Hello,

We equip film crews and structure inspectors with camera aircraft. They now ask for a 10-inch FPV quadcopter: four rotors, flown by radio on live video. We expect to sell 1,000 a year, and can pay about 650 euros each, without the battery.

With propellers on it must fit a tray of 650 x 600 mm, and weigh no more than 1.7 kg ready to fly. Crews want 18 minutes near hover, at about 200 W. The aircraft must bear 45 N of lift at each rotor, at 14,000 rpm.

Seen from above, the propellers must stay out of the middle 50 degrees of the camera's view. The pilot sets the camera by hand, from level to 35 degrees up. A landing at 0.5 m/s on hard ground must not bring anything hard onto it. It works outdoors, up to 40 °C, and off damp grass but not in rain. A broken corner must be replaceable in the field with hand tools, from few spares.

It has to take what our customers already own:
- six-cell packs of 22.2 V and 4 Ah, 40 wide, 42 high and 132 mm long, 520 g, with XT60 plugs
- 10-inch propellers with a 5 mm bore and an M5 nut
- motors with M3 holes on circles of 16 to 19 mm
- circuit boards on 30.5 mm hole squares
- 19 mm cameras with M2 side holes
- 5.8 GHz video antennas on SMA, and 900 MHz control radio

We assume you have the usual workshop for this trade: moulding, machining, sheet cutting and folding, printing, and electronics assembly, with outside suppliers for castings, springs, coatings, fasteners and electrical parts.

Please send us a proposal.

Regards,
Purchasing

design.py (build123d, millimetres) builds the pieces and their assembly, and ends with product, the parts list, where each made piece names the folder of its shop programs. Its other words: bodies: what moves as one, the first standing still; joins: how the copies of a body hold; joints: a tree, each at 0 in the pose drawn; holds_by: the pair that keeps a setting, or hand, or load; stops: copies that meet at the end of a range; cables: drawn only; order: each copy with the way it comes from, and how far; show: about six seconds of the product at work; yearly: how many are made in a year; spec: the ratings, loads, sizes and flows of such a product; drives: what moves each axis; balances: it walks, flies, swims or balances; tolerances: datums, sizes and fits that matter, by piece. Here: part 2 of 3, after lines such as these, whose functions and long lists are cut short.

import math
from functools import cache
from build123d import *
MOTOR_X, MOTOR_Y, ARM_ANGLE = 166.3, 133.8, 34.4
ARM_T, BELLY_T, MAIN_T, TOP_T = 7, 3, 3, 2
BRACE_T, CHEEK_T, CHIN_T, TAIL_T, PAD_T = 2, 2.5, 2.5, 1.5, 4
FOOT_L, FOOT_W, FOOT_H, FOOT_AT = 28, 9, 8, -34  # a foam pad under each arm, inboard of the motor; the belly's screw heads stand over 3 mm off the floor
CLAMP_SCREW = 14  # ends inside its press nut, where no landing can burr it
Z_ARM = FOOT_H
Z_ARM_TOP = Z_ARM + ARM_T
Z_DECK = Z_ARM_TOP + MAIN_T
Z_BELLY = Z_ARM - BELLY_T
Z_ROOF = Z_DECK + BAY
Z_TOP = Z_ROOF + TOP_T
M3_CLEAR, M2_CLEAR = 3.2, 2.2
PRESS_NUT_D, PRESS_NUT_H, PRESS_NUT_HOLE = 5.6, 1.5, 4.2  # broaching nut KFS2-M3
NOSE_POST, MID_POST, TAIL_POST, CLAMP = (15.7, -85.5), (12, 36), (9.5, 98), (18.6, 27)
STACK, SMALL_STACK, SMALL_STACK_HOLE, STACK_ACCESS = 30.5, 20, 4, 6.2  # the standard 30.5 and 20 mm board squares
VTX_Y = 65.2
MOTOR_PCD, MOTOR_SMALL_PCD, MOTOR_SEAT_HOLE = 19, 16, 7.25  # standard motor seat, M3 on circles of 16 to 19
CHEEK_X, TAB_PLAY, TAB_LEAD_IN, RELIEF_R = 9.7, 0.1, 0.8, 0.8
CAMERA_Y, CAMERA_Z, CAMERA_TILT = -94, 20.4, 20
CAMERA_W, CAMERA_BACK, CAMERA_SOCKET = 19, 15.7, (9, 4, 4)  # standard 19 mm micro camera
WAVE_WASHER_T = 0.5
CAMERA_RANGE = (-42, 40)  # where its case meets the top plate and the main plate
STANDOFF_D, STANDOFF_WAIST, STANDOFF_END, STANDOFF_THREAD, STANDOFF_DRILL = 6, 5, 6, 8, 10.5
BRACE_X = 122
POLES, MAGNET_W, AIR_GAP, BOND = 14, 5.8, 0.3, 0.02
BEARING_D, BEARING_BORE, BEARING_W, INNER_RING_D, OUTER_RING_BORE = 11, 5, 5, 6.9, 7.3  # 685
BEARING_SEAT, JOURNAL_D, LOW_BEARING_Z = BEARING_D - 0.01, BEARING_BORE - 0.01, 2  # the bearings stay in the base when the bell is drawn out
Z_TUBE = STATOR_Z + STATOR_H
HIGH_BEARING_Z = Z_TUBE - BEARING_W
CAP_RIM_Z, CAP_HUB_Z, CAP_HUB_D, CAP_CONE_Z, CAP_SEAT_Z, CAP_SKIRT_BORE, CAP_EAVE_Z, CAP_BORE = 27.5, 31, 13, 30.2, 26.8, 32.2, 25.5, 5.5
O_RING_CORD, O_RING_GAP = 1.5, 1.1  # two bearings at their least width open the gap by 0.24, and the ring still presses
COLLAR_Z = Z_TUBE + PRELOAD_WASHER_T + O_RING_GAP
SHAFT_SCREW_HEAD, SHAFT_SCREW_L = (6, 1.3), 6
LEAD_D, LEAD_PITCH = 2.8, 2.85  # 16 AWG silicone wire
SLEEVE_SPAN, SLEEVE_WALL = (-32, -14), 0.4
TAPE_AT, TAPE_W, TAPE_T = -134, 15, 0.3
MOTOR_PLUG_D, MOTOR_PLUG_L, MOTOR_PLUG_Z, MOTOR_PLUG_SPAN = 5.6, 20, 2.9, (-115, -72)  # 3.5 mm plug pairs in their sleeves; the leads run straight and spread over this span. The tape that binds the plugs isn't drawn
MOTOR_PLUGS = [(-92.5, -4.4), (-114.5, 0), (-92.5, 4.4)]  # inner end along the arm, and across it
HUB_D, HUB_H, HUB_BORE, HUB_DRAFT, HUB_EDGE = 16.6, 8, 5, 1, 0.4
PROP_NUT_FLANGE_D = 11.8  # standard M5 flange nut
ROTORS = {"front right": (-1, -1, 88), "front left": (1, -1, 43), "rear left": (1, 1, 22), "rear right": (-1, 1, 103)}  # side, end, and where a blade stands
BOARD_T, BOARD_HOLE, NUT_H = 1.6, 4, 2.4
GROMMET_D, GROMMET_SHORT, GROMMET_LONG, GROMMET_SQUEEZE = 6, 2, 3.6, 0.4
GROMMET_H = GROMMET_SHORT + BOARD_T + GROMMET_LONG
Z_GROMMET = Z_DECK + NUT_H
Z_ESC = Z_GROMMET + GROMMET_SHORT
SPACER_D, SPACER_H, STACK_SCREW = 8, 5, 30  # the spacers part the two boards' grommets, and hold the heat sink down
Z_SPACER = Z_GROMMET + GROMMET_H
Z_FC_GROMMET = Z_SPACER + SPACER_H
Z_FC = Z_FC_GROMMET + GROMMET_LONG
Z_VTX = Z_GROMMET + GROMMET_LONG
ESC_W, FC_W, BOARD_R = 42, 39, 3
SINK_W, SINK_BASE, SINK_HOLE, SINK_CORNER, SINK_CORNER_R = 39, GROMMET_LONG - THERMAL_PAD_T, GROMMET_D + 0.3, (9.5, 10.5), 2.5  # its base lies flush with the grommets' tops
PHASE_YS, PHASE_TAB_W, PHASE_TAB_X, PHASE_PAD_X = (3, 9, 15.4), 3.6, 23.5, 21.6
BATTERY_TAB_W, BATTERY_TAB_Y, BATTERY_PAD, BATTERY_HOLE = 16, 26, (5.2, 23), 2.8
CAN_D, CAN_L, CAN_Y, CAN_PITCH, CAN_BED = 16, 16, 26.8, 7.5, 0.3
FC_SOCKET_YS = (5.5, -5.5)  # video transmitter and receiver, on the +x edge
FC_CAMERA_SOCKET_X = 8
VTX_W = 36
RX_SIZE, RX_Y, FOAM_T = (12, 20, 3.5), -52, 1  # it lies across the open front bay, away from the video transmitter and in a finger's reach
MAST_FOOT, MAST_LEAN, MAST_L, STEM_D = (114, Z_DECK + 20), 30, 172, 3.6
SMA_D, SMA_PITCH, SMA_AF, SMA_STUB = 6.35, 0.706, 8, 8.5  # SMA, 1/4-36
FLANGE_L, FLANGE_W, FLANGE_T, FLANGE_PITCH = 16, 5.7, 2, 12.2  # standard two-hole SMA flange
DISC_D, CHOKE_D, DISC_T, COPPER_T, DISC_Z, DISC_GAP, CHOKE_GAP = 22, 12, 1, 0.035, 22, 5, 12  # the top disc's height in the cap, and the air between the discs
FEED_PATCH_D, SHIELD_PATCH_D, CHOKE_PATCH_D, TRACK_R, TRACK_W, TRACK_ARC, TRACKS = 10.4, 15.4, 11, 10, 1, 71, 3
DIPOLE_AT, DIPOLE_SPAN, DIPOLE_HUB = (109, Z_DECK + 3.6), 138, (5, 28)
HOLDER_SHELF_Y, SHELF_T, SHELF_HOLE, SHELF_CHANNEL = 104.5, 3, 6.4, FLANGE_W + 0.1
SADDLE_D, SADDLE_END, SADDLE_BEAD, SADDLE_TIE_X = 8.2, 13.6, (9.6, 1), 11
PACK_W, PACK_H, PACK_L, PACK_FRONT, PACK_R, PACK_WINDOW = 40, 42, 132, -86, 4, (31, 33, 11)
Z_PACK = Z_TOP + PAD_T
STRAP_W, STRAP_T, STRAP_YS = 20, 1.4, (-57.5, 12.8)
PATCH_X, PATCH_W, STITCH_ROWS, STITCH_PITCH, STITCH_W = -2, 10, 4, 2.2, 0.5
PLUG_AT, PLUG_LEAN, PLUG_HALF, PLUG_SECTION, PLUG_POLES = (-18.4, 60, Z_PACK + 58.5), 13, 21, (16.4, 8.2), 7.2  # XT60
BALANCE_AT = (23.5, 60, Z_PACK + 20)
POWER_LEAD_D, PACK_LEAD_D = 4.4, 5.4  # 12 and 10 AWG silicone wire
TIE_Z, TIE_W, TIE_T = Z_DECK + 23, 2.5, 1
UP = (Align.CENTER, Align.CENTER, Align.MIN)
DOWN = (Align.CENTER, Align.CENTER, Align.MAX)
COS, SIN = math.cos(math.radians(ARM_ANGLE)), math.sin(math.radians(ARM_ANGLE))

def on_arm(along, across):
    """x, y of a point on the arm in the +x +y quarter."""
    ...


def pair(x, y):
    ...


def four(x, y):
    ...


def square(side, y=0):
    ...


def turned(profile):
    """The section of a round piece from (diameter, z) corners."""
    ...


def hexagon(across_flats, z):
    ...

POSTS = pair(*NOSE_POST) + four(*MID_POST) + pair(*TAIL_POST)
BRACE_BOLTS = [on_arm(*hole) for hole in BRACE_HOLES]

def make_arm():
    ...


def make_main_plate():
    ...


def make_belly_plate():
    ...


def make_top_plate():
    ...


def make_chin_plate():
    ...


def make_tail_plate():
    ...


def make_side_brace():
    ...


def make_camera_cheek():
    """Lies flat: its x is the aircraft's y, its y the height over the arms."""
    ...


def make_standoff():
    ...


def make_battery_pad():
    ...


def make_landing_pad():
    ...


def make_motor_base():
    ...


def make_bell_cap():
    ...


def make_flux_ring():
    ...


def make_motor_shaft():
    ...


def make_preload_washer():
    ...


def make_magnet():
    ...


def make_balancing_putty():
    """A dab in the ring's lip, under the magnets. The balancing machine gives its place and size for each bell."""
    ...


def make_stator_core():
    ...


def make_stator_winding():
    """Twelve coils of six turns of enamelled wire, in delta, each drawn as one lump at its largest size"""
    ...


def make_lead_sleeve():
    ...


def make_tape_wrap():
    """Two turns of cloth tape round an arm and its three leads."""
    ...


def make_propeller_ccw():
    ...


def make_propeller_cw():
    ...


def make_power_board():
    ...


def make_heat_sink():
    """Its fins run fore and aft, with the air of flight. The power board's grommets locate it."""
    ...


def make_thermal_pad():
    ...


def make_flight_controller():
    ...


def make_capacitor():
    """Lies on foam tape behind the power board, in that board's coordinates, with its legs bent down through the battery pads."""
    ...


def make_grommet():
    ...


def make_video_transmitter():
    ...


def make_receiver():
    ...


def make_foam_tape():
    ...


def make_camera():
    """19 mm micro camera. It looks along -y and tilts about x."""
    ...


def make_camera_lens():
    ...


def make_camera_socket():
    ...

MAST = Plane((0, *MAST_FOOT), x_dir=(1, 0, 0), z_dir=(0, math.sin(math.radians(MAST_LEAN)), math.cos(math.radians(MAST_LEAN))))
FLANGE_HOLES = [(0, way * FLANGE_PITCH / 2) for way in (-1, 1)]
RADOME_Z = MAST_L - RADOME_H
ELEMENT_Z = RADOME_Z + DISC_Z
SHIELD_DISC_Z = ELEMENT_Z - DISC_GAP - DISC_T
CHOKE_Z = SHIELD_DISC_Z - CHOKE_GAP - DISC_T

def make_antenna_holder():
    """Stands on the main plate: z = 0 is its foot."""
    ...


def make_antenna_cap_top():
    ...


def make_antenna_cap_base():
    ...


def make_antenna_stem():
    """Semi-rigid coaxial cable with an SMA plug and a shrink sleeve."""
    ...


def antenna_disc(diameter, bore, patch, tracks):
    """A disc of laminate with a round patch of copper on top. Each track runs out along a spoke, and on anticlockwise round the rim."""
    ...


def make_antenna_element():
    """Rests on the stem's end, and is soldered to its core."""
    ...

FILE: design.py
def make_antenna_shield_disc():
    """Soldered to the stem's shield with its copper down, so that its tracks run against the element's."""
    return antenna_disc(DISC_D, STEM_D, SHIELD_PATCH_D, TRACKS)


def make_antenna_choke_disc():
    """Keeps the current off the stem below it."""
    return antenna_disc(CHOKE_D, STEM_D, CHOKE_PATCH_D, 0)


def make_sma_jack():
    with BuildPart() as jack:
        with BuildSketch(Plane.XY.offset(-SHELF_T)):
            SlotOverall(FLANGE_L, FLANGE_W, rotation=90)
            with Locations(*FLANGE_HOLES):
                Circle(1, mode=Mode.SUBTRACT)
        extrude(amount=-FLANGE_T)
        revolve(turned([(0, -10), (3.4, -10), (3.4, -SHELF_T), (SMA_D, -SHELF_T), (SMA_D, SMA_STUB), (0, SMA_STUB)]), Axis.Z)
    return jack.part


def make_control_antenna():
    tip, hub = DIPOLE_SPAN / 2, DIPOLE_HUB[1] / 2
    half = [(0, 0), (0, DIPOLE_HUB[0] / 2), (hub, DIPOLE_HUB[0] / 2), (hub + 3, 0.9), (tip - 17, 0.9), (tip - 15, 1.7), (tip - 1, 1.7), (tip, 0.9), (tip, 0)]
    with BuildPart() as dipole:
        with BuildSketch():
            Polygon(*half, align=None)
        revolve(axis=Axis.X)
        mirror(about=Plane.YZ)
        with Locations((0, -1, 0)):  # feed
            Box(8, 7, 4)
    return dipole.part


# ================================================================ battery
def pack_window():
    with BuildSketch(Plane.XZ) as window:
        with Locations((0, PACK_H / 2)):
            RectangleRounded(*PACK_WINDOW)
    return window.sketch


def make_battery():
    """Its front face is y = 0."""
    with BuildPart() as pack:
        Box(PACK_W, PACK_L, PACK_H, align=(Align.CENTER, Align.MIN, Align.MIN))
        fillet(pack.edges().filter_by(Axis.Y), PACK_R)
        fillet(pack.faces().filter_by(Plane.XZ).edges(), PACK_R / 2)
        extrude(pack_window(), -2, mode=Mode.SUBTRACT)
    return pack.part


def make_battery_end_pad():
    """The foam that the shrink wrap leaves open."""
    with BuildPart() as pad:
        extrude(Pos(0, 0.5, 0) * pack_window(), -1.5)
    return pad.part


def strap(plate_half_width):
    """Round the pack and under the top plate, with its sewn patch on top and its closing flap on the +x side. z = 0 is the pack's underside."""
    side, under = PACK_W / 2, Z_ROOF - Z_PACK
    with BuildSketch(Plane.XZ) as inside:
        Polygon((-plate_half_width, under), (plate_half_width, under), (side, 1), (side, PACK_H), (-side, PACK_H), (-side, 1), align=None)
        fillet(inside.vertices().group_by(Axis.Y)[-1], PACK_R)
    with BuildPart() as band:
        extrude(offset(inside.sketch, STRAP_T, mode=Mode.PRIVATE), STRAP_W / 2, both=True)
        extrude(inside.sketch, STRAP_W / 2, both=True, mode=Mode.SUBTRACT)
        with Locations((PATCH_X, 0, PACK_H + STRAP_T)):
            Box(PATCH_W, STRAP_W, STRAP_T / 2, align=UP)
            with Locations((0, 0, STRAP_T / 4)), GridLocations(STITCH_PITCH, 0, STITCH_ROWS, 1):  # rows of stitches
                Box(STITCH_W, STRAP_W - 2, STRAP_T / 4, align=UP, mode=Mode.SUBTRACT)
        with Locations((side + STRAP_T, 0, 8)):
            Box(STRAP_T, STRAP_W, 16, align=(Align.MIN, Align.CENTER, Align.MIN))
    return band.part


def make_front_strap():
    return strap(15.6)


def make_rear_strap():
    return strap(13.4)


def make_strap_buckle():
    with BuildPart() as buckle:
        with BuildSketch(Plane.YZ.offset(PACK_W / 2 + STRAP_T)):
            with Locations((0, 4.5)):
                RectangleRounded(STRAP_W + 4, 7, 2)
                RectangleRounded(STRAP_W + 0.6, 3.4, 1, mode=Mode.SUBTRACT)
        extrude(amount=2)
    return buckle.part


def xt60_section(z, inset=0.0):
    w, t = PLUG_SECTION[0] / 2 - inset, PLUG_SECTION[1] / 2 - inset
    with BuildSketch(Plane.XY.offset(z)) as section:
        Polygon((-w, -t), (w - 2.4, -t), (w, 2.4 - t), (w, t - 2.4), (w - 2.4, t), (-w, t), align=None)
        fillet(section.vertices(), 0.7)
    return section.sketch


def xt60(way):
    """Half of an XT60 pair with its ribbed sheath. The battery's half (way 1) has the nose that enters the other."""
    with BuildPart() as plug:
        extrude(xt60_section(0), way * (PLUG_HALF - 4))
        loft([xt60_section(way * (PLUG_HALF - 4)), xt60_section(way * PLUG_HALF, 1)])
        with Locations(*[(-1, side * PLUG_SECTION[1] / 2, way * z) for side in (1, -1) for z in (7, 10, 13, 16)]):
            Box(11, 0.8, 1, mode=Mode.SUBTRACT)
        extrude(xt60_section(0, 1), -7, mode=Mode.ADD if way > 0 else Mode.SUBTRACT)
    return plug.part


def make_battery_plug():
    return xt60(1)


def make_power_plug():
    return xt60(-1)


def make_balance_plug():
    with BuildPart() as plug:
        Box(4, 7.5, 17.5)
        with Locations((2, 0, 6), (2, 0, -6)):  # keys
            Box(1.6, 6, 1)
    return plug.part


def make_cable_tie():
    """Lies at 45 degrees round a standoff, on whose axis its origin is, and the battery lead that crosses it."""
    length, width = STANDOFF_WAIST + POWER_LEAD_D, STANDOFF_WAIST * math.sqrt(2) + TIE_W
    with BuildPart() as tie:
        with BuildSketch():
            with Locations((-POWER_LEAD_D / 2, 0)):
                RectangleRounded(length + 2 * TIE_T, width + 2 * TIE_T, STANDOFF_WAIST / 2 + TIE_T)
                RectangleRounded(length, width, STANDOFF_WAIST / 2, mode=Mode.SUBTRACT)
        extrude(amount=TIE_W / 2, both=True)
        with Locations((STANDOFF_WAIST / 2 - length, 0, 0)):  # head
            Box(3.6, 4.4, 4.6, align=(Align.MAX, Align.CENTER, Align.CENTER))
    return tie.part


def make_dipole_tie():
    """Round a saddle of the holder and the dipole's hub, on whose axis its origin is. Its head hangs below."""
    def loop(grow):
        with BuildSketch(Plane.YZ, mode=Mode.PRIVATE) as section:
            Circle(SADDLE_D / 2 + grow)
            Rectangle(2 * SADDLE_D, SADDLE_D, align=(Align.CENTER, Align.MAX), mode=Mode.SUBTRACT)
            Ellipse(SADDLE_D / 2 + grow, DIPOLE_HUB[0] / 2 + grow)
        return section.sketch

    with BuildPart() as tie:
        extrude(loop(TIE_T), TIE_W / 2, both=True)
        extrude(loop(0), TIE_W / 2, both=True, mode=Mode.SUBTRACT)
        with Locations((0, 0, -DIPOLE_HUB[0] / 2)):
            Box(4.4, 4.6, 3.6, align=DOWN)
    return tie.part


def make_lead_plug():
    """Plug in the video transmitter's lead."""
    with BuildPart() as plug:
        Box(6, 6, 4)
        chamfer(plug.edges().filter_by(Axis.Y), 0.6)
        Cylinder(1.1, 6, rotation=(90, 0, 0), mode=Mode.SUBTRACT)
    return plug.part


# ================================================================ standard parts
def make_button_screw(length):
    with BuildPart() as screw:
        with BuildSketch(Plane.XZ):
            with BuildLine():
                Polyline((1.3, 1.65), (0, 1.65), (0, -length), (1.2, -length), (1.5, 0.3 - length), (1.5, 0), (2.85, 0), (2.85, 0.3))
                RadiusArc((2.85, 0.3), (1.3, 1.65), -3)
            make_face()
        revolve(axis=Axis.Z)
        extrude(hexagon(2, 1.65), -1.1, mode=Mode.SUBTRACT)
    return screw.part


def make_m2_screw():
    with BuildPart() as screw:
        Cylinder(1.9, 2, align=UP)
        Cylinder(1, 6, align=DOWN)
        extrude(hexagon(1.5, 2), -1, mode=Mode.SUBTRACT)
    return screw.part


def make_shaft_screw():
    """Its flat head bears on the shaft's end and on the lower bearing's inner ring, and its thread centres it."""
    head_d, head_h = SHAFT_SCREW_HEAD
    with BuildPart() as screw:
        revolve(turned([(0, -SHAFT_SCREW_L), (2.4, -SHAFT_SCREW_L), (3, 0.3 - SHAFT_SCREW_L), (3, 0), (head_d, 0), (head_d, head_h - 0.3), (head_d - 0.6, head_h), (0, head_h)]), Axis.Z)
        extrude(hexagon(1.5, head_h), -1.5, mode=Mode.SUBTRACT)
    return screw.part


def make_ring(bore, outside, height):
    with BuildPart() as ring:
        Cylinder(outside / 2, height, align=UP)
        Hole(bore / 2)
    return ring.part


def make_press_nut():
    with BuildPart() as nut:
        Cylinder(PRESS_NUT_D / 2, PRESS_NUT_H, align=UP)
        Cylinder(PRESS_NUT_HOLE / 2, PRESS_NUT_H, align=DOWN)  # its knurl of 4.7 broaches the hole
        Hole(1.5)
    return nut.part


def make_nylon_nut():
    with BuildPart() as nut:
        extrude(hexagon(5.5, 0), NUT_H)
        Hole(1.5)
    return nut.part


def make_lock_nut():
    with BuildPart() as nut:
        extrude(hexagon(5.5, 0), NUT_H)
        revolve(turned([(0, NUT_H), (5.2, NUT_H), (5.2, 3.4), (4.4, 4), (0, 4)]), Axis.Z)
        Hole(1.5)
    return nut.part


def make_propeller_nut():
    with BuildPart() as nut:
        revolve(turned([(0, 0), (PROP_NUT_FLANGE_D, 0), (PROP_NUT_FLANGE_D, 0.9), (7.8, 1.6), (7.6, 5.8), (6.4, 6.6), (0, 6.6)]), Axis.Z)
        extrude(hexagon(8, 0.9), 3.7)
        Hole(2.5)
    return nut.part


def make_o_ring():
    with BuildPart() as ring:
        Torus((BEARING_BORE + O_RING_CORD) / 2, O_RING_CORD / 2)
    return ring.part


# ================================================================ places
def at(x, y, z, flip=False):
    return Location((x, y, z), (180 * flip, 0, 0))


def arm_place(side, end):
    """One arm serves all four corners: two of them lie on their backs."""
    flip = side != end
    return Pos(side * MOTOR_X, end * MOTOR_Y, Z_ARM + ARM_T * flip) * Rot(0, 0, math.degrees(math.atan2(end * SIN, side * COS))) * Rot(180 * flip, 0, 0)


CORNERS = [(side, end) for side, end, _ in ROTORS.values()]
MOTORS = [Pos(side * MOTOR_X, end * MOTOR_Y, Z_ARM_TOP) * Rot(0, 0, math.degrees(math.atan2(end * SIN, side * COS))) for side, end in CORNERS]
BELLS = [Pos(side * MOTOR_X, end * MOTOR_Y, Z_ARM_TOP) * Rot(0, 0, blade) for side, end, blade in ROTORS.values()]
BRACE_PLACES = [(side * x, end * y) for side in (1, -1) for end in (-1, 1) for x, y in BRACE_BOLTS]
CAMERA = Pos(0, CAMERA_Y, Z_ARM_TOP + CAMERA_Z) * Rot(-CAMERA_TILT, 0, 0)
PIVOTS = [CAMERA * Location((side * (CHEEK_X + CHEEK_T), 0, 0), (0, side * 90, 0)) for side in (1, -1)]
PLUG = Pos(*PLUG_AT) * Rot(0, PLUG_LEAN, 0)
STRAPS = [Pos(0, STRAP_YS[0], Z_PACK) * Rot(0, 0, 180), Pos(0, STRAP_YS[1], Z_PACK)]
LEAD_PLUG_AT, LEAD_SLEEVE = (28.5, 39, Z_DECK + 14), (2.2, 3.4, 16)
RECEIVER = Pos(0, RX_Y, Z_DECK) * Rot(0, 0, 90)

if __name__ == "__main__":
    arm, foot, brace, cheek, standoff = make_arm(), make_landing_pad(), make_side_brace(), make_camera_cheek(), make_standoff()
    base, cap, ring, shaft, magnet = make_motor_base(), make_bell_cap(), make_flux_ring(), make_motor_shaft(), make_magnet()
    core, winding, sleeve, tape = make_stator_core(), make_stator_winding(), make_lead_sleeve(), make_tape_wrap()
    outer, inner = make_ring(OUTER_RING_BORE, BEARING_D, BEARING_W), make_ring(BEARING_BORE, INNER_RING_D, BEARING_W)
    washer, o_ring, putty, shaft_screw = make_preload_washer(), make_o_ring(), make_balancing_putty(), make_shaft_screw()
    prop_nut, press_nut, nylon_nut = make_propeller_nut(), make_press_nut(), make_nylon_nut()
    grommet, lock_nut, buckle, m2 = make_grommet(), make_lock_nut(), make_strap_buckle(), make_m2_screw()
    m3 = {length: make_button_screw(length) for length in (6, 10, 12, CLAMP_SCREW, 18, STACK_SCREW)}
    assembly = Compound(children=[
        at(0, 0, Z_ARM_TOP) * make_main_plate(),  # Main plate-1
        at(0, 0, Z_BELLY) * make_belly_plate(),  # Belly plate-1
        at(0, 0, Z_ROOF) * make_top_plate(),  # Top plate-1
        at(0, 0, Z_ARM_TOP - CHIN_T) * make_chin_plate(),  # Chin plate-1
        at(0, 0, Z_ARM_TOP - TAIL_T) * make_tail_plate(),  # Tail plate-1
        *[arm_place(*corner) * arm for corner in CORNERS],  # Arm
        *[motor * Pos(FOOT_AT, 0, -Z_ARM_TOP) * foot for motor in MOTORS],  # Landing pad
        *[Rot(0, 0, turn) * Pos(BRACE_X, 0, Z_ARM_TOP) * brace for turn in (0, 180)],  # Side brace
        *[Pos(x, 0, Z_ARM_TOP) * Plane.YZ.location * cheek for x in (CHEEK_X, -CHEEK_X - CHEEK_T)],  # Camera cheek
        *[at(x, y, Z_DECK) * standoff for x, y in POSTS],  # Standoff
        *[at(x, y, Z_BELLY, True) * press_nut for x, y in four(*CLAMP)],  # Press nut
        *[at(x, y, Z_ARM_TOP + BRACE_T) * press_nut for x, y in BRACE_PLACES],  # Press nut
        *[at(x, y, Z_DECK) * m3[CLAMP_SCREW] for x, y in four(*CLAMP)],  # Clamp screw, thread lock
        *[at(x, y, Z_BELLY, True) * m3[18] for x, y in four(*MID_POST)],  # Root screw, thread lock
        *[at(x, y, Z_ARM_TOP - CHIN_T, True) * m3[12] for x, y in pair(*NOSE_POST)],  # Chin screw, thread lock
        *[at(x, y, Z_ARM_TOP - TAIL_T, True) * m3[10] for x, y in pair(*TAIL_POST)],  # Tail screw, thread lock
        *[at(x, y, Z_ARM, True) * m3[12] for x, y in BRACE_PLACES],  # Brace screw, thread lock
        *[at(x, y, Z_TOP) * m3[6] for x, y in POSTS],  # Top screw, thread lock
        *[motor * base for motor in MOTORS],  # Motor base
        *[motor * core for motor in MOTORS],  # Stator core
        *[motor * winding for motor in MOTORS],  # Stator winding
        *[motor * sleeve for motor in MOTORS],  # Stator lead sleeve
        *[motor * Pos(0, 0, z) * outer for motor in MOTORS for z in (LOW_BEARING_Z, HIGH_BEARING_Z)],  # Bearing outer ring
        *[motor * Pos(0, 0, z) * inner for motor in MOTORS for z in (LOW_BEARING_Z, HIGH_BEARING_Z)],  # Bearing inner ring
        *[motor * Rot(0, 0, 45 + 90 * k) * at(MOTOR_PCD / 2, 0, -ARM_T, True) * m3[10] for motor in MOTORS for k in range(4)],  # Motor screw, thread lock
        *[bell * cap for bell in BELLS],  # Bell cap
        *[bell * ring for bell in BELLS],  # Rotor flux ring
        *[bell * shaft for bell in BELLS],  # Motor shaft
        *[bell * Rot(0, 0, 360 / POLES * k) * magnet for bell in BELLS for k in range(POLES)],  # Rotor magnet
        *[bell * putty for bell in BELLS],  # Balancing putty
        *[bell * Pos(0, 0, COLLAR_Z - O_RING_GAP / 2) * o_ring for bell in BELLS],  # Preload O-ring
        *[bell * Pos(0, 0, Z_TUBE) * washer for bell in BELLS],  # Preload washer
        *[bell * at(0, 0, LOW_BEARING_Z, True) * shaft_screw for bell in BELLS],  # Shaft screw, thread lock
        *[bell * Pos(0, 0, CAP_HUB_Z) * make_propeller_ccw() for bell in BELLS[0::2]],  # Propeller CCW
        *[bell * Pos(0, 0, CAP_HUB_Z) * make_propeller_cw() for bell in BELLS[1::2]],  # Propeller CW
        *[bell * Pos(0, 0, CAP_HUB_Z + HUB_H) * prop_nut for bell in BELLS],  # Propeller lock nut
        *[arm_place(*corner) * tape for corner in CORNERS[0::2]],  # Tape wrap A
        *[motor * Pos(0, 0, -ARM_T) * mirror(tape, Plane.XZ) for motor in MOTORS[1::2]],  # Tape wrap B
        *[motor * Pos(along, across, MOTOR_PLUG_Z) * Rot(0, 90, 0) * make_ring(LEAD_D + 0.2, MOTOR_PLUG_D, MOTOR_PLUG_L) for motor in MOTORS for along, across in MOTOR_PLUGS],  # Motor plug
        *[at(x, y, Z_ARM_TOP, True) * m3[STACK_SCREW] for x, y in square(STACK)],  # Stack screw
        *[at(x, y, Z_ARM_TOP, True) * m3[18] for x, y in square(STACK, VTX_Y)],  # Transmitter screw
        *[at(x, y, Z_DECK) * nylon_nut for x, y in square(STACK) + square(STACK, VTX_Y)],  # Nylon nut
        *[at(x, y, Z_FC_GROMMET + GROMMET_H - GROMMET_SQUEEZE) * lock_nut for x, y in square(STACK)],  # Board lock nut
        *[at(x, y, Z_GROMMET + GROMMET_H - GROMMET_SQUEEZE) * lock_nut for x, y in square(STACK, VTX_Y)],  # Board lock nut
        *[at(x, y, Z_GROMMET) * grommet for x, y in square(STACK)],  # Grommet
        *[at(x, y, Z_FC_GROMMET + GROMMET_H, True) * grommet for x, y in square(STACK)],  # Grommet
        *[at(x, y, Z_GROMMET + GROMMET_H, True) * grommet for x, y in square(STACK, VTX_Y)],  # Grommet
        at(0, 0, Z_ESC) * make_power_board(),  # Power board-1
        at(0, 0, Z_ESC) * make_capacitor(),  # Capacitor-1
        at(0, 0, Z_ESC + BOARD_T) * make_thermal_pad(),  # Thermal pad-1
        at(0, 0, Z_SPACER - SINK_BASE) * make_heat_sink(),  # Heat sink-1
        *[at(x, y, Z_SPACER) * make_ring(M3_CLEAR, SPACER_D, SPACER_H) for x, y in square(STACK)],  # Stack spacer
        at(0, 0, Z_FC) * make_flight_controller(),  # Flight controller-1
        at(0, VTX_Y, Z_VTX) * make_video_transmitter(),  # Video transmitter-1
        at(*LEAD_PLUG_AT) * make_lead_plug(),  # Lead plug-1
        Pos(LEAD_PLUG_AT) * Pos(0, 5.5, 0) * Rot(-90, 0, 0) * make_ring(*LEAD_SLEEVE),  # Lead sleeve-1
        *[place * make_foam_tape() for place in (RECEIVER, at(0, CAN_Y + CAN_L / 2, Z_DECK))],  # Foam tape
        RECEIVER * Pos(0, 0, FOAM_T) * make_receiver(),  # Receiver-1
        CAMERA * make_camera(),  # Camera-1
        CAMERA * make_camera_lens(),  # Camera lens-1
        CAMERA * make_camera_socket(),  # Camera socket-1
        *[pivot * make_ring(M2_CLEAR, 4.5, WAVE_WASHER_T) for pivot in PIVOTS],  # Camera spring washer
        *[pivot * Pos(0, 0, WAVE_WASHER_T) * m2 for pivot in PIVOTS],  # Camera screw
        at(0, 0, Z_DECK) * make_antenna_holder(),  # Antenna holder-1
        MAST.location * make_sma_jack(),  # SMA bulkhead-1
        *[MAST.location * Pos(x, y, 0) * m2 for x, y in FLANGE_HOLES],  # Flange screw, thread lock
        MAST.location * make_antenna_stem(),  # Antenna stem-1
        MAST.location * Pos(0, 0, ELEMENT_Z) * make_antenna_element(),  # Antenna element-1
        MAST.location * at(0, 0, SHIELD_DISC_Z + DISC_T, True) * make_antenna_shield_disc(),  # Antenna shield disc-1
        MAST.location * Pos(0, 0, CHOKE_Z) * make_antenna_choke_disc(),  # Antenna choke disc-1
        MAST.location * Pos(0, 0, RADOME_Z) * make_antenna_cap_base(),  # Antenna cap base-1
        MAST.location * Pos(0, 0, RADOME_Z) * make_antenna_cap_top(),  # Antenna cap top-1
        at(0, *DIPOLE_AT) * make_control_antenna(),  # Control antenna-1
        *[at(side * SADDLE_TIE_X, *DIPOLE_AT) * make_dipole_tie() for side in (1, -1)],  # Dipole tie
        at(0, 0, Z_TOP) * make_battery_pad(),  # Battery pad-1
        at(0, PACK_FRONT, Z_PACK) * make_battery(),  # Battery-1
        at(0, PACK_FRONT, Z_PACK) * make_battery_end_pad(),  # Battery end pad-1
        STRAPS[0] * make_front_strap(),  # Front strap-1
        STRAPS[1] * make_rear_strap(),  # Rear strap-1
        *[place * buckle for place in STRAPS],  # Strap buckle
        *[Location((x, y, TIE_Z), (-45, 0, 0)) * Rot(0, 180 * (x < 0), 0) * make_cable_tie() for x, y in pair(*MID_POST)],  # Cable tie
        PLUG * make_battery_plug(),  # Battery plug-1
        PLUG * make_power_plug(),  # Power plug-1
        Location(BALANCE_AT, (0, 20, 0)) * make_balance_plug(),  # Balance plug-1
    ])


# ================================================================ product
def copies(name, *numbers):
    return [f"{name}-{n}" for n in numbers]


def span(name, first, last):
    return copies(name, *range(first, last + 1))


def put(names, way=None, travel=30, **more):
    return {"put": [names] if isinstance(names, str) else names, **({"from": list(way), "travel": travel} if way else {}), **more}


def thread(male, d, pitch, start, end):
    return {"male": male, "d": d, "pitch": pitch, "from": list(start), "to": list(end)}


def lead(d, colour, *points):
    """A cable through (place, direction) or (place, direction, body)."""
    return {"d": d, "finish": "black rubber" if colour == "black" else f"{colour} plastic", "through": [[p[2] if len(p) > 2 else "frame", list(p[0]), list(Vector(p[1]).normalized())] for p in points]}


def wires(count, *points):
    """Thin wires side by side, at the 1 mm pitch of their plug."""
    def beside(place, direction, step):
        return Vector(place) + Vector(direction).cross(Vector(ABOVE)).normalized() * step, direction

    return [lead(0.9, "black", *[beside(*point, k - (count - 1) / 2) for point in points]) for k in range(count)]


def propeller_name(n):
    return f"Propeller {'CCW' if n % 2 else 'CW'}-{(n + 1) // 2}"


def tape_name(n):
    return f"Tape wrap {'A' if n % 2 else 'B'}-{(n + 1) // 2}"


def magnets(n):
    return span("Rotor magnet", POLES * (n - 1) + 1, POLES * n)


def rotor_body(n):
    turning = ("Bell cap", "Rotor flux ring", "Motor shaft", "Balancing putty", "Preload O-ring", "Preload washer", "Shaft screw, thread lock", "Propeller lock nut")
    return [f"{name}-{n}" for name in turning] + magnets(n) + copies("Bearing inner ring", 2 * n - 1, 2 * n) + [propeller_name(n)]


def motor_joins(n):
    return [[f"Stator core-{n}", f"Motor base-{n}", "press"], [f"Stator core-{n}", f"Motor base-{n}", "glue"],
            [f"Motor shaft-{n}", f"Bell cap-{n}", "press"], [f"Rotor flux ring-{n}", f"Bell cap-{n}", "press"], [f"Rotor flux ring-{n}", f"Bell cap-{n}", "glue"],
            *[[bearing, f"Motor base-{n}", "press"] for bearing in copies("Bearing outer ring", 2 * n - 1, 2 * n)],
            *[[magnet, f"Rotor flux ring-{n}", "glue"] for magnet in magnets(n)], [f"Balancing putty-{n}", f"Rotor flux ring-{n}", "glue"]]


def motor_steps(n):
    bell = [put(f"Bell cap-{n}"), put(f"Motor shaft-{n}", BELOW), put(f"Rotor flux ring-{n}", BELOW), *[put(magnet, BELOW) for magnet in magnets(n)],
            put(f"Balancing putty-{n}", BELOW),  # once the magnets have cured, the bell is spun on its journal and balanced to G6.3, 0.2 g mm
            put(f"Preload O-ring-{n}", BELOW), put(f"Preload washer-{n}", BELOW)]
    motor = [put(f"Motor base-{n}"),
             put([f"Bearing outer ring-{2 * n - 1}", f"Bearing inner ring-{2 * n - 1}"], BELOW), put([f"Bearing outer ring-{2 * n}", f"Bearing inner ring-{2 * n}"], ABOVE),
             put([f"Stator core-{n}", f"Stator winding-{n}", f"Stator lead sleeve-{n}"], ABOVE),
             put(f"@bell {n}", ABOVE), put(f"Shaft screw, thread lock-{n}", BELOW)]
    return [{"group": f"bell {n}", "steps": bell}, {"group": f"motor {n}", "steps": motor}, put(f"@motor {n}", ABOVE), put(span("Motor screw, thread lock", 4 * n - 3, 4 * n), BELOW)]


def lip_steps(plate, screw, *posts):
    """The chin or tail plate comes up with its two screws standing in it, and the standoffs are run onto these."""
    return [{"group": plate, "steps": [put(f"{plate}-1"), put(copies(screw, 1, 2), BELOW)]}, put(f"@{plate}", BELOW), *[put(f"Standoff-{n}", ABOVE) for n in posts]]

def board_steps(name, first):
    """A board takes its four grommets, and goes down over its screws."""
    return [{"group": name, "steps": [put(f"{name}-1"), put(span("Grommet", first, first + 3), BELOW if first == 1 else ABOVE, 10)] + [put("Capacitor-1", ABOVE)] * (first == 1)}, put(f"@{name}", ABOVE)]


def phase_lead(side, end, k):
    """From a motor's splice along the arm, through its plug and the tape, to pad k of the power board."""
    across, on_top, inward = (k - 1) * LEAD_PITCH, Z_ARM_TOP + LEAD_PITCH / 2 + 0.05, (-COS, -SIN, 0)
    in_sleeve = Z_ARM_TOP + SLEEVE_WALL + LEAD_PITCH / 2
    spread, in_plug = MOTOR_PLUGS[k][1], Z_ARM_TOP + MOTOR_PLUG_Z
    way = [((*on_arm(along, y), z), inward) for along, y, z in (
        (SLEEVE_SPAN[1], across, in_sleeve), (SLEEVE_SPAN[0], across, in_sleeve), (-60, across, on_top), (MOTOR_PLUG_SPAN[1], spread, in_plug), (MOTOR_PLUG_SPAN[0], spread, in_plug),
        (TAPE_AT + TAPE_W / 2, across, on_top), (TAPE_AT - TAPE_W / 2, across, on_top))]
    way += [((*on_arm(-156, across), on_top + 0.5 * k + 0.5), (-COS, -SIN - 0.1, 0.15)), ((30 - 2.7 * k, 24 + 3.5 * k, Z_DECK + 3.2 + k), (-0.2, -1, 0.25)),
            ((PHASE_PAD_X, PHASE_YS[k], Z_ESC + BOARD_T + LEAD_D / 2), (-0.6, -0.8, 0))]
    return lead(LEAD_D, "black", *[((side * p[0], end * p[1], p[2]), (side * d[0], end * d[1], d[2])) for p, d in way])


def pole(side, way):
    """Where a lead leaves the XT60 pair; plus is on the -x side."""
    return tuple((PLUG * Pos(side * PLUG_POLES / 2, 0, way * PLUG_HALF)).position)


def power_lead(side, colour):
    """From the power board, over the capacitor, through its tie at a standoff, and up through the top plate's window to the plug."""
    x, tied = side * (POWER_LEAD_D / 2 + 0.2), side * (MID_POST[0] - (STANDOFF_WAIST + POWER_LEAD_D) / 2)
    return lead(POWER_LEAD_D, colour, ((side * BATTERY_PAD[0], BATTERY_PAD[1], Z_ESC + BOARD_T), ABOVE), ((tied, MID_POST[1], TIE_Z), (0, 1, 0)), ((x, 55, Z_TOP), (0, 0.2, 1)),
                ((1.4 * x - 11, 59, Z_PACK + 17), (-0.7, 0.05, 1)), (pole(side, -1), PLUG_UP))


ABOVE, BELOW = (0, 0, 1), (0, 0, -1)
ALONG_MAST, UNDER_MAST = tuple(MAST.z_dir), tuple(-MAST.z_dir)
PLUG_UP = (math.sin(math.radians(PLUG_LEAN)), 0, math.cos(math.radians(PLUG_LEAN)))
PLUG_DOWN = tuple(-v for v in PLUG_UP)
PACK_BACK, FC_EDGE, FC_SOCKET_Z = PACK_FRONT + PACK_L, FC_W / 2, Z_FC + BOARD_T + 1.5
RX_END, RX_Z, COAX_X, COAX_Z = RX_SIZE[1] / 2, Z_DECK + FOAM_T + RX_SIZE[2] / 2, -7.3, Z_DECK + 0.7
RED = "#e0402e"
NUMBERS = range(1, 5)
FULL_THRUST = 45
CARBON = {"material": "phenolic laminate", "finish": "#3b4148 plastic"}
# The arms are the frame supplier's spare part, with the fibres along them (60 GPa, 600 MPa): full thrust gives 85 MPa at the root and lifts the motor by 4 mm
ARM = "spare arm for the 427 mm 10-inch frame, 7 mm carbon-fibre laminate"
BLACK_ALLOY = {"material": "aluminium 7075-T6", "finish": "#1f1f22 anodised"}
NYLON = {"material": "PA6-GF30", "finish": "#6b757e plastic"}
STATOR = "wound stator 3115, 12 slots, 900 KV, 22.2 V, with 16 AWG leads"
PACK = "LiPo battery 6S 22.2 V 4 Ah 35C"
CAMERA_UNIT = "FPV camera 19 mm, 1200 TVL, 5 V 0.5 W"
BATTERY_STRAP = "hook-and-loop strap 20 x 250 with buckle"
PAGODA, ETCHED = "pagoda antenna element 5.8 GHz, tuned for a plastic cap", {"material": "FR4", "finish": "green plastic"}
ANTENNA_DISCS = ["Antenna choke disc-1", "Antenna shield disc-1", "Antenna element-1"]

product = {
    "name": "10-inch FPV quadcopter",
    "yearly": 1000,
    "balances": True,
    "pieces": {
        "Main plate": {"folder": "main_plate", **CARBON, "material": "FR4"},  # glass-epoxy: full thrust gives 87 MPa in the belly plate
        "Belly plate": {"folder": "belly_plate", **CARBON, "material": "FR4"},
        "Top plate": {"folder": "top_plate", **CARBON},
        "Chin plate": {"folder": "chin_plate", **CARBON},
        "Tail plate": {"folder": "tail_plate", **CARBON},
        "Side brace": {"folder": "side_brace", **CARBON, "finish": "#5d6a78 plastic"},
        "Camera cheek": {"folder": "camera_cheek", **CARBON},
        "Standoff": {"folder": "standoff", **BLACK_ALLOY, "material": "aluminium 6061-T6"},
        "Motor base": {"folder": "motor_base", **BLACK_ALLOY},
        "Bell cap": {"folder": "bell_cap", **BLACK_ALLOY},
        "Rotor flux ring": {"folder": "flux_ring", "material": "mild steel S235", "finish": "#1f1f22 paint"},
        "Motor shaft": {"folder": "motor_shaft", "material": "stainless steel 420", "finish": "stainless steel"},
        "Preload washer": {"folder": "preload_washer", "material": "brass C360", "finish": "brass"},
        "Propeller CCW": {"folder": "propeller_ccw", **NYLON},
        "Propeller CW": {"folder": "propeller_cw", **NYLON},
        "Power board": {"folder": "power_board", "material": "FR4", "finish": "black plastic"},
        "Flight controller": {"folder": "flight_controller", "material": "FR4", "finish": "black plastic"},
        "Heat sink": {"folder": "heat_sink", **BLACK_ALLOY, "material": "aluminium 6063-T6"},
        "Thermal pad": {"folder": "thermal_pad", "material": "silicone", "finish": "grey rubber"},
        "Antenna holder": {"folder": "antenna_holder", "material": "TPU", "finish": "black plastic"},
        "Antenna cap base": {"folder": "antenna_cap_base", "material": "ASA", "finish": "#3c3e40 plastic"},
        "Antenna cap top": {"folder": "antenna_cap_top", "material": "ASA", "finish": "#3c3e40 plastic"},
        "Battery pad": {"folder": "battery_pad", "material": "rubber EPDM", "finish": "black rubber"},
        "Landing pad": {"folder": "landing_pad", "material": "foam", "finish": "#242527 foam"},  # firm closed-cell EVA, self-adhesive
        "Arm": {"bought": ARM, "material": "carbon-fibre laminate", "finish": CARBON["finish"], "grams": 29.5},
        "Press nut": {"bought": "knurled broaching nut KFS2-M3, for laminate", "material": "stainless steel 303", "finish": "stainless steel",
                      "threads": [thread(False, 3, 0.5, (0, 0, -PRESS_NUT_H), (0, 0, PRESS_NUT_H))]},
        "Clamp screw, thread lock": {"bought": f"ISO7380 M3x{CLAMP_SCREW}", "finish": "stainless steel"},
        "Root screw, thread lock": {"bought": "ISO7380 M3x18", "finish": "stainless steel"},
        "Chin screw, thread lock": {"bought": "ISO7380 M3x12", "finish": "stainless steel"},
        "Tail screw, thread lock": {"bought": "ISO7380 M3x10", "finish": "stainless steel"},
        "Brace screw, thread lock": {"bought": "ISO7380 M3x12", "finish": "stainless steel"},
        "Top screw, thread lock": {"bought": "ISO7380 M3x6", "finish": "stainless steel"},
        "Stack screw": {"bought": f"ISO7380 M3x{STACK_SCREW}", "finish": "stainless steel"},
        "Transmitter screw": {"bought": "ISO7380 M3x18", "finish": "stainless steel"},
        "Motor screw, thread lock": {"bought": "ISO7380 M3x10", "finish": "stainless steel"},
        "Shaft screw, thread lock": {"bought": "extra-low-head socket screw M3x6, head 6 x 1.3", "material": "stainless steel 304", "finish": "stainless steel",
                                     "threads": [thread(True, 3, 0.5, (0, 0, 0), (0, 0, -SHAFT_SCREW_L))]},
        "Flange screw, thread lock": {"bought": "ISO4762 M2x6", "finish": "blackened steel"},
        "Camera screw": {"bought": "ISO4762 M2x6", "finish": "blackened steel"},
        "Camera spring washer": {"bought": "light wave spring washer 2.2 x 4.5, free height 0.9, 60 N/mm", "material": "spring steel", "finish": "blackened steel"},  # drawn flat
        "Preload O-ring": {"bought": "ORING 5x1.5", "material": "silicone"},  # 50 Shore A: about 20 N on the bearings
        "Balancing putty": {"bought": "epoxy balancing putty", "material": "resin", "finish": "blue plastic", "grams": 0.02},
        "Bearing outer ring": {"bought": "BEARING 685"},
        "Bearing inner ring": {"bought": "BEARING 685"},
        "Nylon nut": {"bought": "nylon hexagon nut M3", "material": "PA6", "finish": "black plastic", "threads": [thread(False, 3, 0.5, (0, 0, 0), (0, 0, NUT_H))]},
        "Stack spacer": {"bought": f"nylon spacer {M3_CLEAR} x {SPACER_D} x {SPACER_H}", "material": "PA6", "finish": "black plastic"},
        "Board lock nut": {"bought": "ISO10511 M3"},
        "Propeller lock nut": {"bought": "flanged nylon-insert lock nut M5", "material": "stainless steel 304", "finish": "stainless steel", "grams": 1.6, "threads": [thread(False, 5, 0.8, (0, 0, 0), (0, 0, 6.6))]},
        "Grommet": {"bought": "silicone board grommet M3, for a 4 mm hole", "material": "silicone", "finish": "black rubber"},
        "Stator core": {"bought": STATOR, "material": "electrical steel M270-35A", "finish": "#39423b paint", "grams": 39},
        "Stator winding": {"bought": STATOR, "material": "copper", "finish": "copper", "grams": 20},
        "Stator lead sleeve": {"bought": STATOR, "material": "rubber", "finish": "#33363a rubber", "grams": 0.3},
        "Rotor magnet": {"bought": "arc magnet N52H 15 x 5.8 x 1.3, nickel plated", "material": "neodymium", "finish": "nickel", "grams": 0.85},
        "Tape wrap A": {"bought": "cloth harness tape 15 mm", "material": "fabric", "finish": "#2c2e31 fabric"},
        "Tape wrap B": {"bought": "cloth harness tape 15 mm wide", "material": "fabric", "finish": "#2c2e31 fabric"},
        "Motor plug": {"bought": "bullet plug and socket 3.5 mm, in numbered shrink sleeves", "material": "brass", "finish": "black plastic", "grams": 2},
        "Capacitor": {"bought": "electrolytic capacitor 1000 uF 35 V low ESR, 16 x 16", "material": "aluminium", "finish": "black plastic", "grams": 5},
        "Video transmitter": {"bought": "video transmitter 5.8 GHz 2.5 W with heat sink, 9 V 9 W", "material": "aluminium", "finish": "#45484d paint", "grams": 20},
        "Lead plug": {"bought": "wire-to-wire plug JST 1.25, 4 poles", "material": "PA6", "finish": "#f2efe4 plastic", "grams": 0.3},
        "Lead sleeve": {"bought": "shrink sleeve 4 x 16", "material": "rubber", "finish": "#3a3230 rubber"},
        "Receiver": {"bought": "radio receiver 900 MHz in shrink sleeve, 5 V 0.3 W", "material": "PVC", "finish": "black plastic", "grams": 1.5},
        "Foam tape": {"bought": "double-sided foam tape 12 x 20", "material": "foam", "finish": "grey foam"},
        "Camera": {"bought": CAMERA_UNIT, "material": "ABS", "finish": "#26272a plastic", "grams": 7.5,
                   "threads": [thread(False, 2, 0.4, (side * CHEEK_X, 0, 0), (side * (CHEEK_X - 4.5), 0, 0)) for side in (1, -1)]},
        "Camera lens": {"bought": CAMERA_UNIT, "material": "glass", "finish": "#0d0f16 plastic"},
        "Camera socket": {"bought": CAMERA_UNIT, "material": "PA6", "finish": "#f2efe4 plastic"},
        "SMA bulkhead": {"bought": "SMA jack with two-hole flange, tapped M2, and MMCX pigtail", "material": "brass", "finish": "brass", "grams": 3.5,
                         "threads": [thread(True, SMA_D, SMA_PITCH, (0, 0, 0), (0, 0, SMA_STUB)), *[thread(False, 2, 0.4, (x, y, -SHELF_T), (x, y, -SHELF_T - FLANGE_T)) for x, y in FLANGE_HOLES]]},
        "Antenna stem": {"bought": "semi-rigid coaxial stem RG402, 160 long, with SMA plug", "material": "copper", "finish": "black plastic", "grams": 9, "threads": [thread(False, SMA_D, SMA_PITCH, (0, 0, 3), (0, 0, SMA_STUB))]},
        "Antenna element": {"bought": f"{PAGODA}, top disc", **ETCHED, "grams": 0.75},
        "Antenna shield disc": {"bought": f"{PAGODA}, middle disc", **ETCHED, "grams": 0.75},
        "Antenna choke disc": {"bought": f"{PAGODA}, bottom disc", **ETCHED, "grams": 0.2},
        "Control antenna": {"bought": "T dipole antenna 900 MHz", "material": "PVC", "finish": "black plastic", "grams": 3.5},
        "Battery": {"bought": PACK, "material": "PVC", "finish": "#6f63d6 plastic", "grams": 520},
        "Battery end pad": {"bought": PACK, "material": "foam", "finish": "#17171a foam", "grams": 0.5},
        "Front strap": {"bought": BATTERY_STRAP, "material": "fabric", "finish": "#2c2e31 fabric", "grams": 4},
        "Rear strap": {"bought": BATTERY_STRAP, "material": "fabric", "finish": "#2c2e31 fabric", "grams": 4},
        "Strap buckle": {"bought": BATTERY_STRAP, "material": "stainless steel 304", "finish": "blackened steel", "grams": 1.2},
        "Battery plug": {"bought": "XT60H plug, female", "material": "PA6", "finish": "#f7c21c plastic", "grams": 4.5},
        "Power plug": {"bought": "XT60H plug, male", "material": "PA6", "finish": "#f7c21c plastic", "grams": 4},
        "Cable tie": {"bought": "cable tie 2.5 x 100, weatherproof", "material": "PA6", "finish": "black plastic"},
        "Dipole tie": {"bought": "cable tie 2.5 x 100, weatherproof, black", "material": "PA6", "finish": "black plastic"},
        "Balance plug": {"bought": "balance plug JST-XH, 7 poles", "material": "PA6", "finish": "#f2efe4 plastic", "grams": 0.6},
    },
    "bodies": {"frame": ["Main plate-1"], **{f"{name} rotor": rotor_body(n) for n, name in zip(NUMBERS, ROTORS)},
               "camera": ["Camera-1", "Camera lens-1", "Camera socket-1", *copies("Camera screw", 1, 2), *copies("Camera spring washer", 1, 2)]},
    "joins": [
        *[[nut, "Belly plate-1", "press"] for nut in span("Press nut", 1, 4)],
        *[[nut, "Side brace-1", "press"] for nut in span("Press nut", 5, 8)],
        *[[nut, "Side brace-2", "press"] for nut in span("Press nut", 9, 12)],
        *[join for n in NUMBERS for join in motor_joins(n)],
        *[[stuck, f"Arm-{n}", "glue"] for n in NUMBERS for stuck in (tape_name(n), f"Landing pad-{n}")],
        ["Capacitor-1", "Power board-1", "solder"], ["Thermal pad-1", "Heat sink-1", "glue"],  # the pad is self-adhesive
        *[[tape, "Main plate-1", "glue"] for tape in copies("Foam tape", 1, 2)], ["Receiver-1", "Foam tape-1", "glue"], ["Capacitor-1", "Foam tape-2", "glue"],
        ["Cable tie-1", "Standoff-5", "tie"], ["Cable tie-2", "Standoff-6", "tie"],
        *[["Antenna holder-1", post, "press"] for post in copies("Standoff", 7, 8)],
        ["Control antenna-1", "Antenna holder-1", "snap"], *[[tie, held, "tie"] for tie in copies("Dipole tie", 1, 2) for held in ("Control antenna-1", "Antenna holder-1")],
        *[[disc, "Antenna stem-1", "solder"] for disc in ANTENNA_DISCS], ["Antenna cap base-1", "Antenna stem-1", "glue"], ["Antenna cap top-1", "Antenna cap base-1", "glue"],  # cemented in their step
        ["Battery pad-1", "Top plate-1", "glue"], ["Battery end pad-1", "Battery-1", "glue"],
        *[[strap, held, "tie"] for strap in ("Front strap-1", "Rear strap-1") for held in ("Battery-1", "Top plate-1")],  # drawn tight through the buckle and closed by hook and loop
        ["Battery plug-1", "Power plug-1", "press"],  # plugged by hand and held by its sprung contacts
    ],
    "joints": [
        *[{"name": f"{name} rotor", "type": "hinge", "on": "frame", "moves": f"{name} rotor", "at": [side * MOTOR_X, end * MOTOR_Y, Z_ARM_TOP + HIGH_BEARING_Z], "axis": [0, 0, side * end]}
          for name, (side, end, _) in ROTORS.items()],
        {"name": "camera tilt", "type": "hinge", "on": "frame", "moves": "camera", "at": list(CAMERA.position), "axis": [-1, 0, 0], "range": [limit - CAMERA_TILT for limit in CAMERA_RANGE], "holds_by": ["Camera-1", "Camera cheek-1"]},
    ],
    "stops": [{"joint": "camera tilt", "at": limit - CAMERA_TILT, "between": ["Camera-1", plate]} for limit, plate in zip(CAMERA_RANGE, ("Top plate-1", "Main plate-1"))],
    # Rated: one motor at 38 A. Peak: at 85 A, while it speeds up. Its propeller takes 0.6 N m and 60 A at full throttle; the four share the pack's limits below
    "drives": [{"joint": f"{name} rotor", "by": [f"Stator core-{n}", f"Rotor flux ring-{n}"], "rated": 0.4, "peak": 0.9, "speed": 84000, "brake": False} for n, name in zip(NUMBERS, ROTORS)],
    # Rails:
    #   battery 22.2 V (25.2 V full), 11 A in hover: pack (140 A), 10 AWG leads, XT60 pair, 12 AWG leads, power board
    #     By the shunts' signal the flight controller allows 120 A in all for 10 s (plug 30 C warmer, 12 AWG leads 65), and then holds the lasting 60 A of plug and inlet
    #     No fuse yet: the red lead needs one that opens only on a dead short. No switch or cell protection, which would drop the aircraft: the plug isolates, the pilot sees volts and amps, and the charger watches the cells by the balance plug
    #   10 V 0.1 A and 3.3 V 0.1 A on the power board: gate drivers and channel controllers
    #   5 V 3 A on the flight controller: camera, receiver, text overlay, and the 3.3 V for processor and sensors; 1 A at most by each socket
    #   9 V 2.5 A on the flight controller: video transmitter, 1 A; it sends only 25 mW until the motors are armed
    # Each motor: its own channel of the power board (transistors of 0.85 milliohm, under the heat sink) and three 16 AWG leads with 3.5 mm plugs. Rotor angle from the back-EMF; no brake, no encoder
    #   The channel's controller caps the duty by the rotor's speed, so that the phases carry 85 A for 1 s (leads 15 C warmer) and 65 A for 5 s at most;
    #   it lets a stalled motor go within 0.2 s, and eases off from 110 C on its own sensor. Pull-downs keep the bridges off while it starts
    # Flight controller: battery, ground, four throttle lines and the current signal by the eight-wire harness
    # Camera: three-wire lead. Transmitter: four-wire lead, pigtail to the SMA bulkhead. Receiver: four-wire lead in a five-way plug, coaxial lead to the dipole
    #   No two sockets of the flight controller are alike: 3, 4, 5 and 8 ways
    # Start: the motors arm only with the throttle closed and a second switch held down
    # Stop: the arming switch on the pilot's radio, and the loss-of-signal failsafe
    # Thin leads that run together are drawn as one, and their small plugs are left out
    "cables": [
        *[phase_lead(side, end, k) for side, end in CORNERS for k in range(3)],
        power_lead(-1, RED), power_lead(1, "black"),
        lead(PACK_LEAD_D, RED, ((9, PACK_BACK, Z_PACK + 11), (0, 1, 0)), ((9.5, 64, Z_PACK + 29), (-0.05, 0.15, 1)), ((2.5, 60, Z_PACK + 77), (-0.2, -0.1, 1)), ((-7, 59, Z_PACK + 89), (-1, 0, 0)), (pole(-1, 1), PLUG_DOWN)),
        lead(PACK_LEAD_D, "black", ((15, PACK_BACK, Z_PACK + 9), (0, 1, 0)), ((15.5, 69, Z_PACK + 28), (-0.05, 0.4, 1)), ((4.5, 74, Z_PACK + 68), (-0.35, -0.1, 1)), ((-5, 66, Z_PACK + 83.5), (-0.65, -0.75, 0)), (pole(1, 1), PLUG_DOWN)),
        lead(2.5, "black", ((16, PACK_BACK, Z_PACK + 23), (0.2, 1, 0)), ((BALANCE_AT[0] - 2, BALANCE_AT[1] - 3.75, BALANCE_AT[2]), (0.6, 1, 0))),
        lead(1.2, "white", ((0, -ESC_W / 2, Z_ESC - 1.5), (0, -1, 0)), ((0, -29, (Z_ESC + FC_SOCKET_Z) / 2), ABOVE), ((0, -FC_EDGE, FC_SOCKET_Z), (0, 1, 0))),
        lead(1.8, "black", ((FC_CAMERA_SOCKET_X, -FC_EDGE, Z_FC - 1.5), (0, -1, 0)), ((6, -35, Z_DECK + 11), (-0.2, -1, -0.5)), ((-3, -44, Z_DECK + 8), (-1, -0.8, 0.1)), ((-7, -54, Z_DECK + 13), (0.3, -0.6, 1)), ((0, -62, Z_DECK + 20), (0.3, -1, 0)),
             (tuple((CAMERA * Pos(0, CAMERA_BACK, CAMERA_W / 2 - 2)).position), (0, -1, 0.36), "camera")),
        lead(2, "black", ((FC_EDGE, FC_SOCKET_YS[0], FC_SOCKET_Z), (1, 0, 0)), ((31, 14, Z_DECK + 17), (0, 1, -0.3)), ((27, 27, Z_DECK + 14), (0, 1, 0)), ((LEAD_PLUG_AT[0], LEAD_PLUG_AT[1] - 3, LEAD_PLUG_AT[2]), (0, 1, 0)),
             ((LEAD_PLUG_AT[0], 62, LEAD_PLUG_AT[2]), (0, 1, 0)), ((VTX_W / 2, VTX_Y + 6, Z_VTX + BOARD_T + 2), (-1, 0, 0))),
        *wires(4, ((FC_EDGE, FC_SOCKET_YS[1], FC_SOCKET_Z), (1, 0, 0)), ((24, -12, Z_DECK + 19), (0, -1, -0.3)), ((18, -36, Z_DECK + 11), (-0.1, -1, -0.3)), ((RX_END, RX_Y, RX_Z), (-1, 0, 0))),
        lead(1.2, "black", ((-RX_END, RX_Y, RX_Z), (-1, 0, 0)), ((-15, RX_Y + 4.5, Z_DECK + 2), (0, 1, -0.1)), ((-10.5, -43.2, Z_DECK + 1.2), (1, 0.3, -0.1)), *[((COAX_X, y, COAX_Z), (0, 1, 0)) for y in (-38, 0, 40, 78)],
             ((0, 92, Z_DECK + 2), (0, 1, 0.2)), ((0, DIPOLE_AT[0] - 4.5, DIPOLE_AT[1]), (0, 1, 0))),
        lead(1.8, "#b9773f", ((0, VTX_Y + VTX_W / 2 + 2, Z_VTX + BOARD_T + 1.8), (0, 1, 0)), ((0, 103, Z_DECK + 7.8), (0, 1, 0)), (tuple(MAST.from_local_coords((0, 0, -10))), ALONG_MAST)),
    ],
    "order": [
        # The frame is built on a flat jig, which carries each arm's tip on a peg in its motor seat. The root screws stand up through the belly plate as pilots for arms and deck
        put("Belly plate-1"), put(span("Press nut", 1, 4), BELOW), put(span("Root screw, thread lock", 1, 4), BELOW),
        *[put(f"Arm-{n}", ABOVE) for n in NUMBERS],
        {"group": "deck", "steps": [put("Main plate-1"), put(span("Stack screw", 1, 4) + span("Transmitter screw", 1, 4), BELOW), put(span("Nylon nut", 1, 8), ABOVE)]},
        put("@deck", ABOVE), put(span("Clamp screw, thread lock", 1, 4), ABOVE),
        *[put(post, ABOVE) for post in span("Standoff", 3, 6)],
        *lip_steps("Chin plate", "Chin screw, thread lock", 1, 2), *lip_steps("Tail plate", "Tail screw, thread lock", 7, 8),
        *[step for n in (1, 2) for step in ({"group": f"brace {n}", "steps": [put(f"Side brace-{n}"), put(span("Press nut", 4 * n + 1, 4 * n + 4), ABOVE)]}, put(f"@brace {n}", ABOVE))],
        put(span("Brace screw, thread lock", 1, 8), BELOW),
        *[step for n in NUMBERS for step in motor_steps(n)],
        put(span("Landing pad", 1, 4), BELOW),
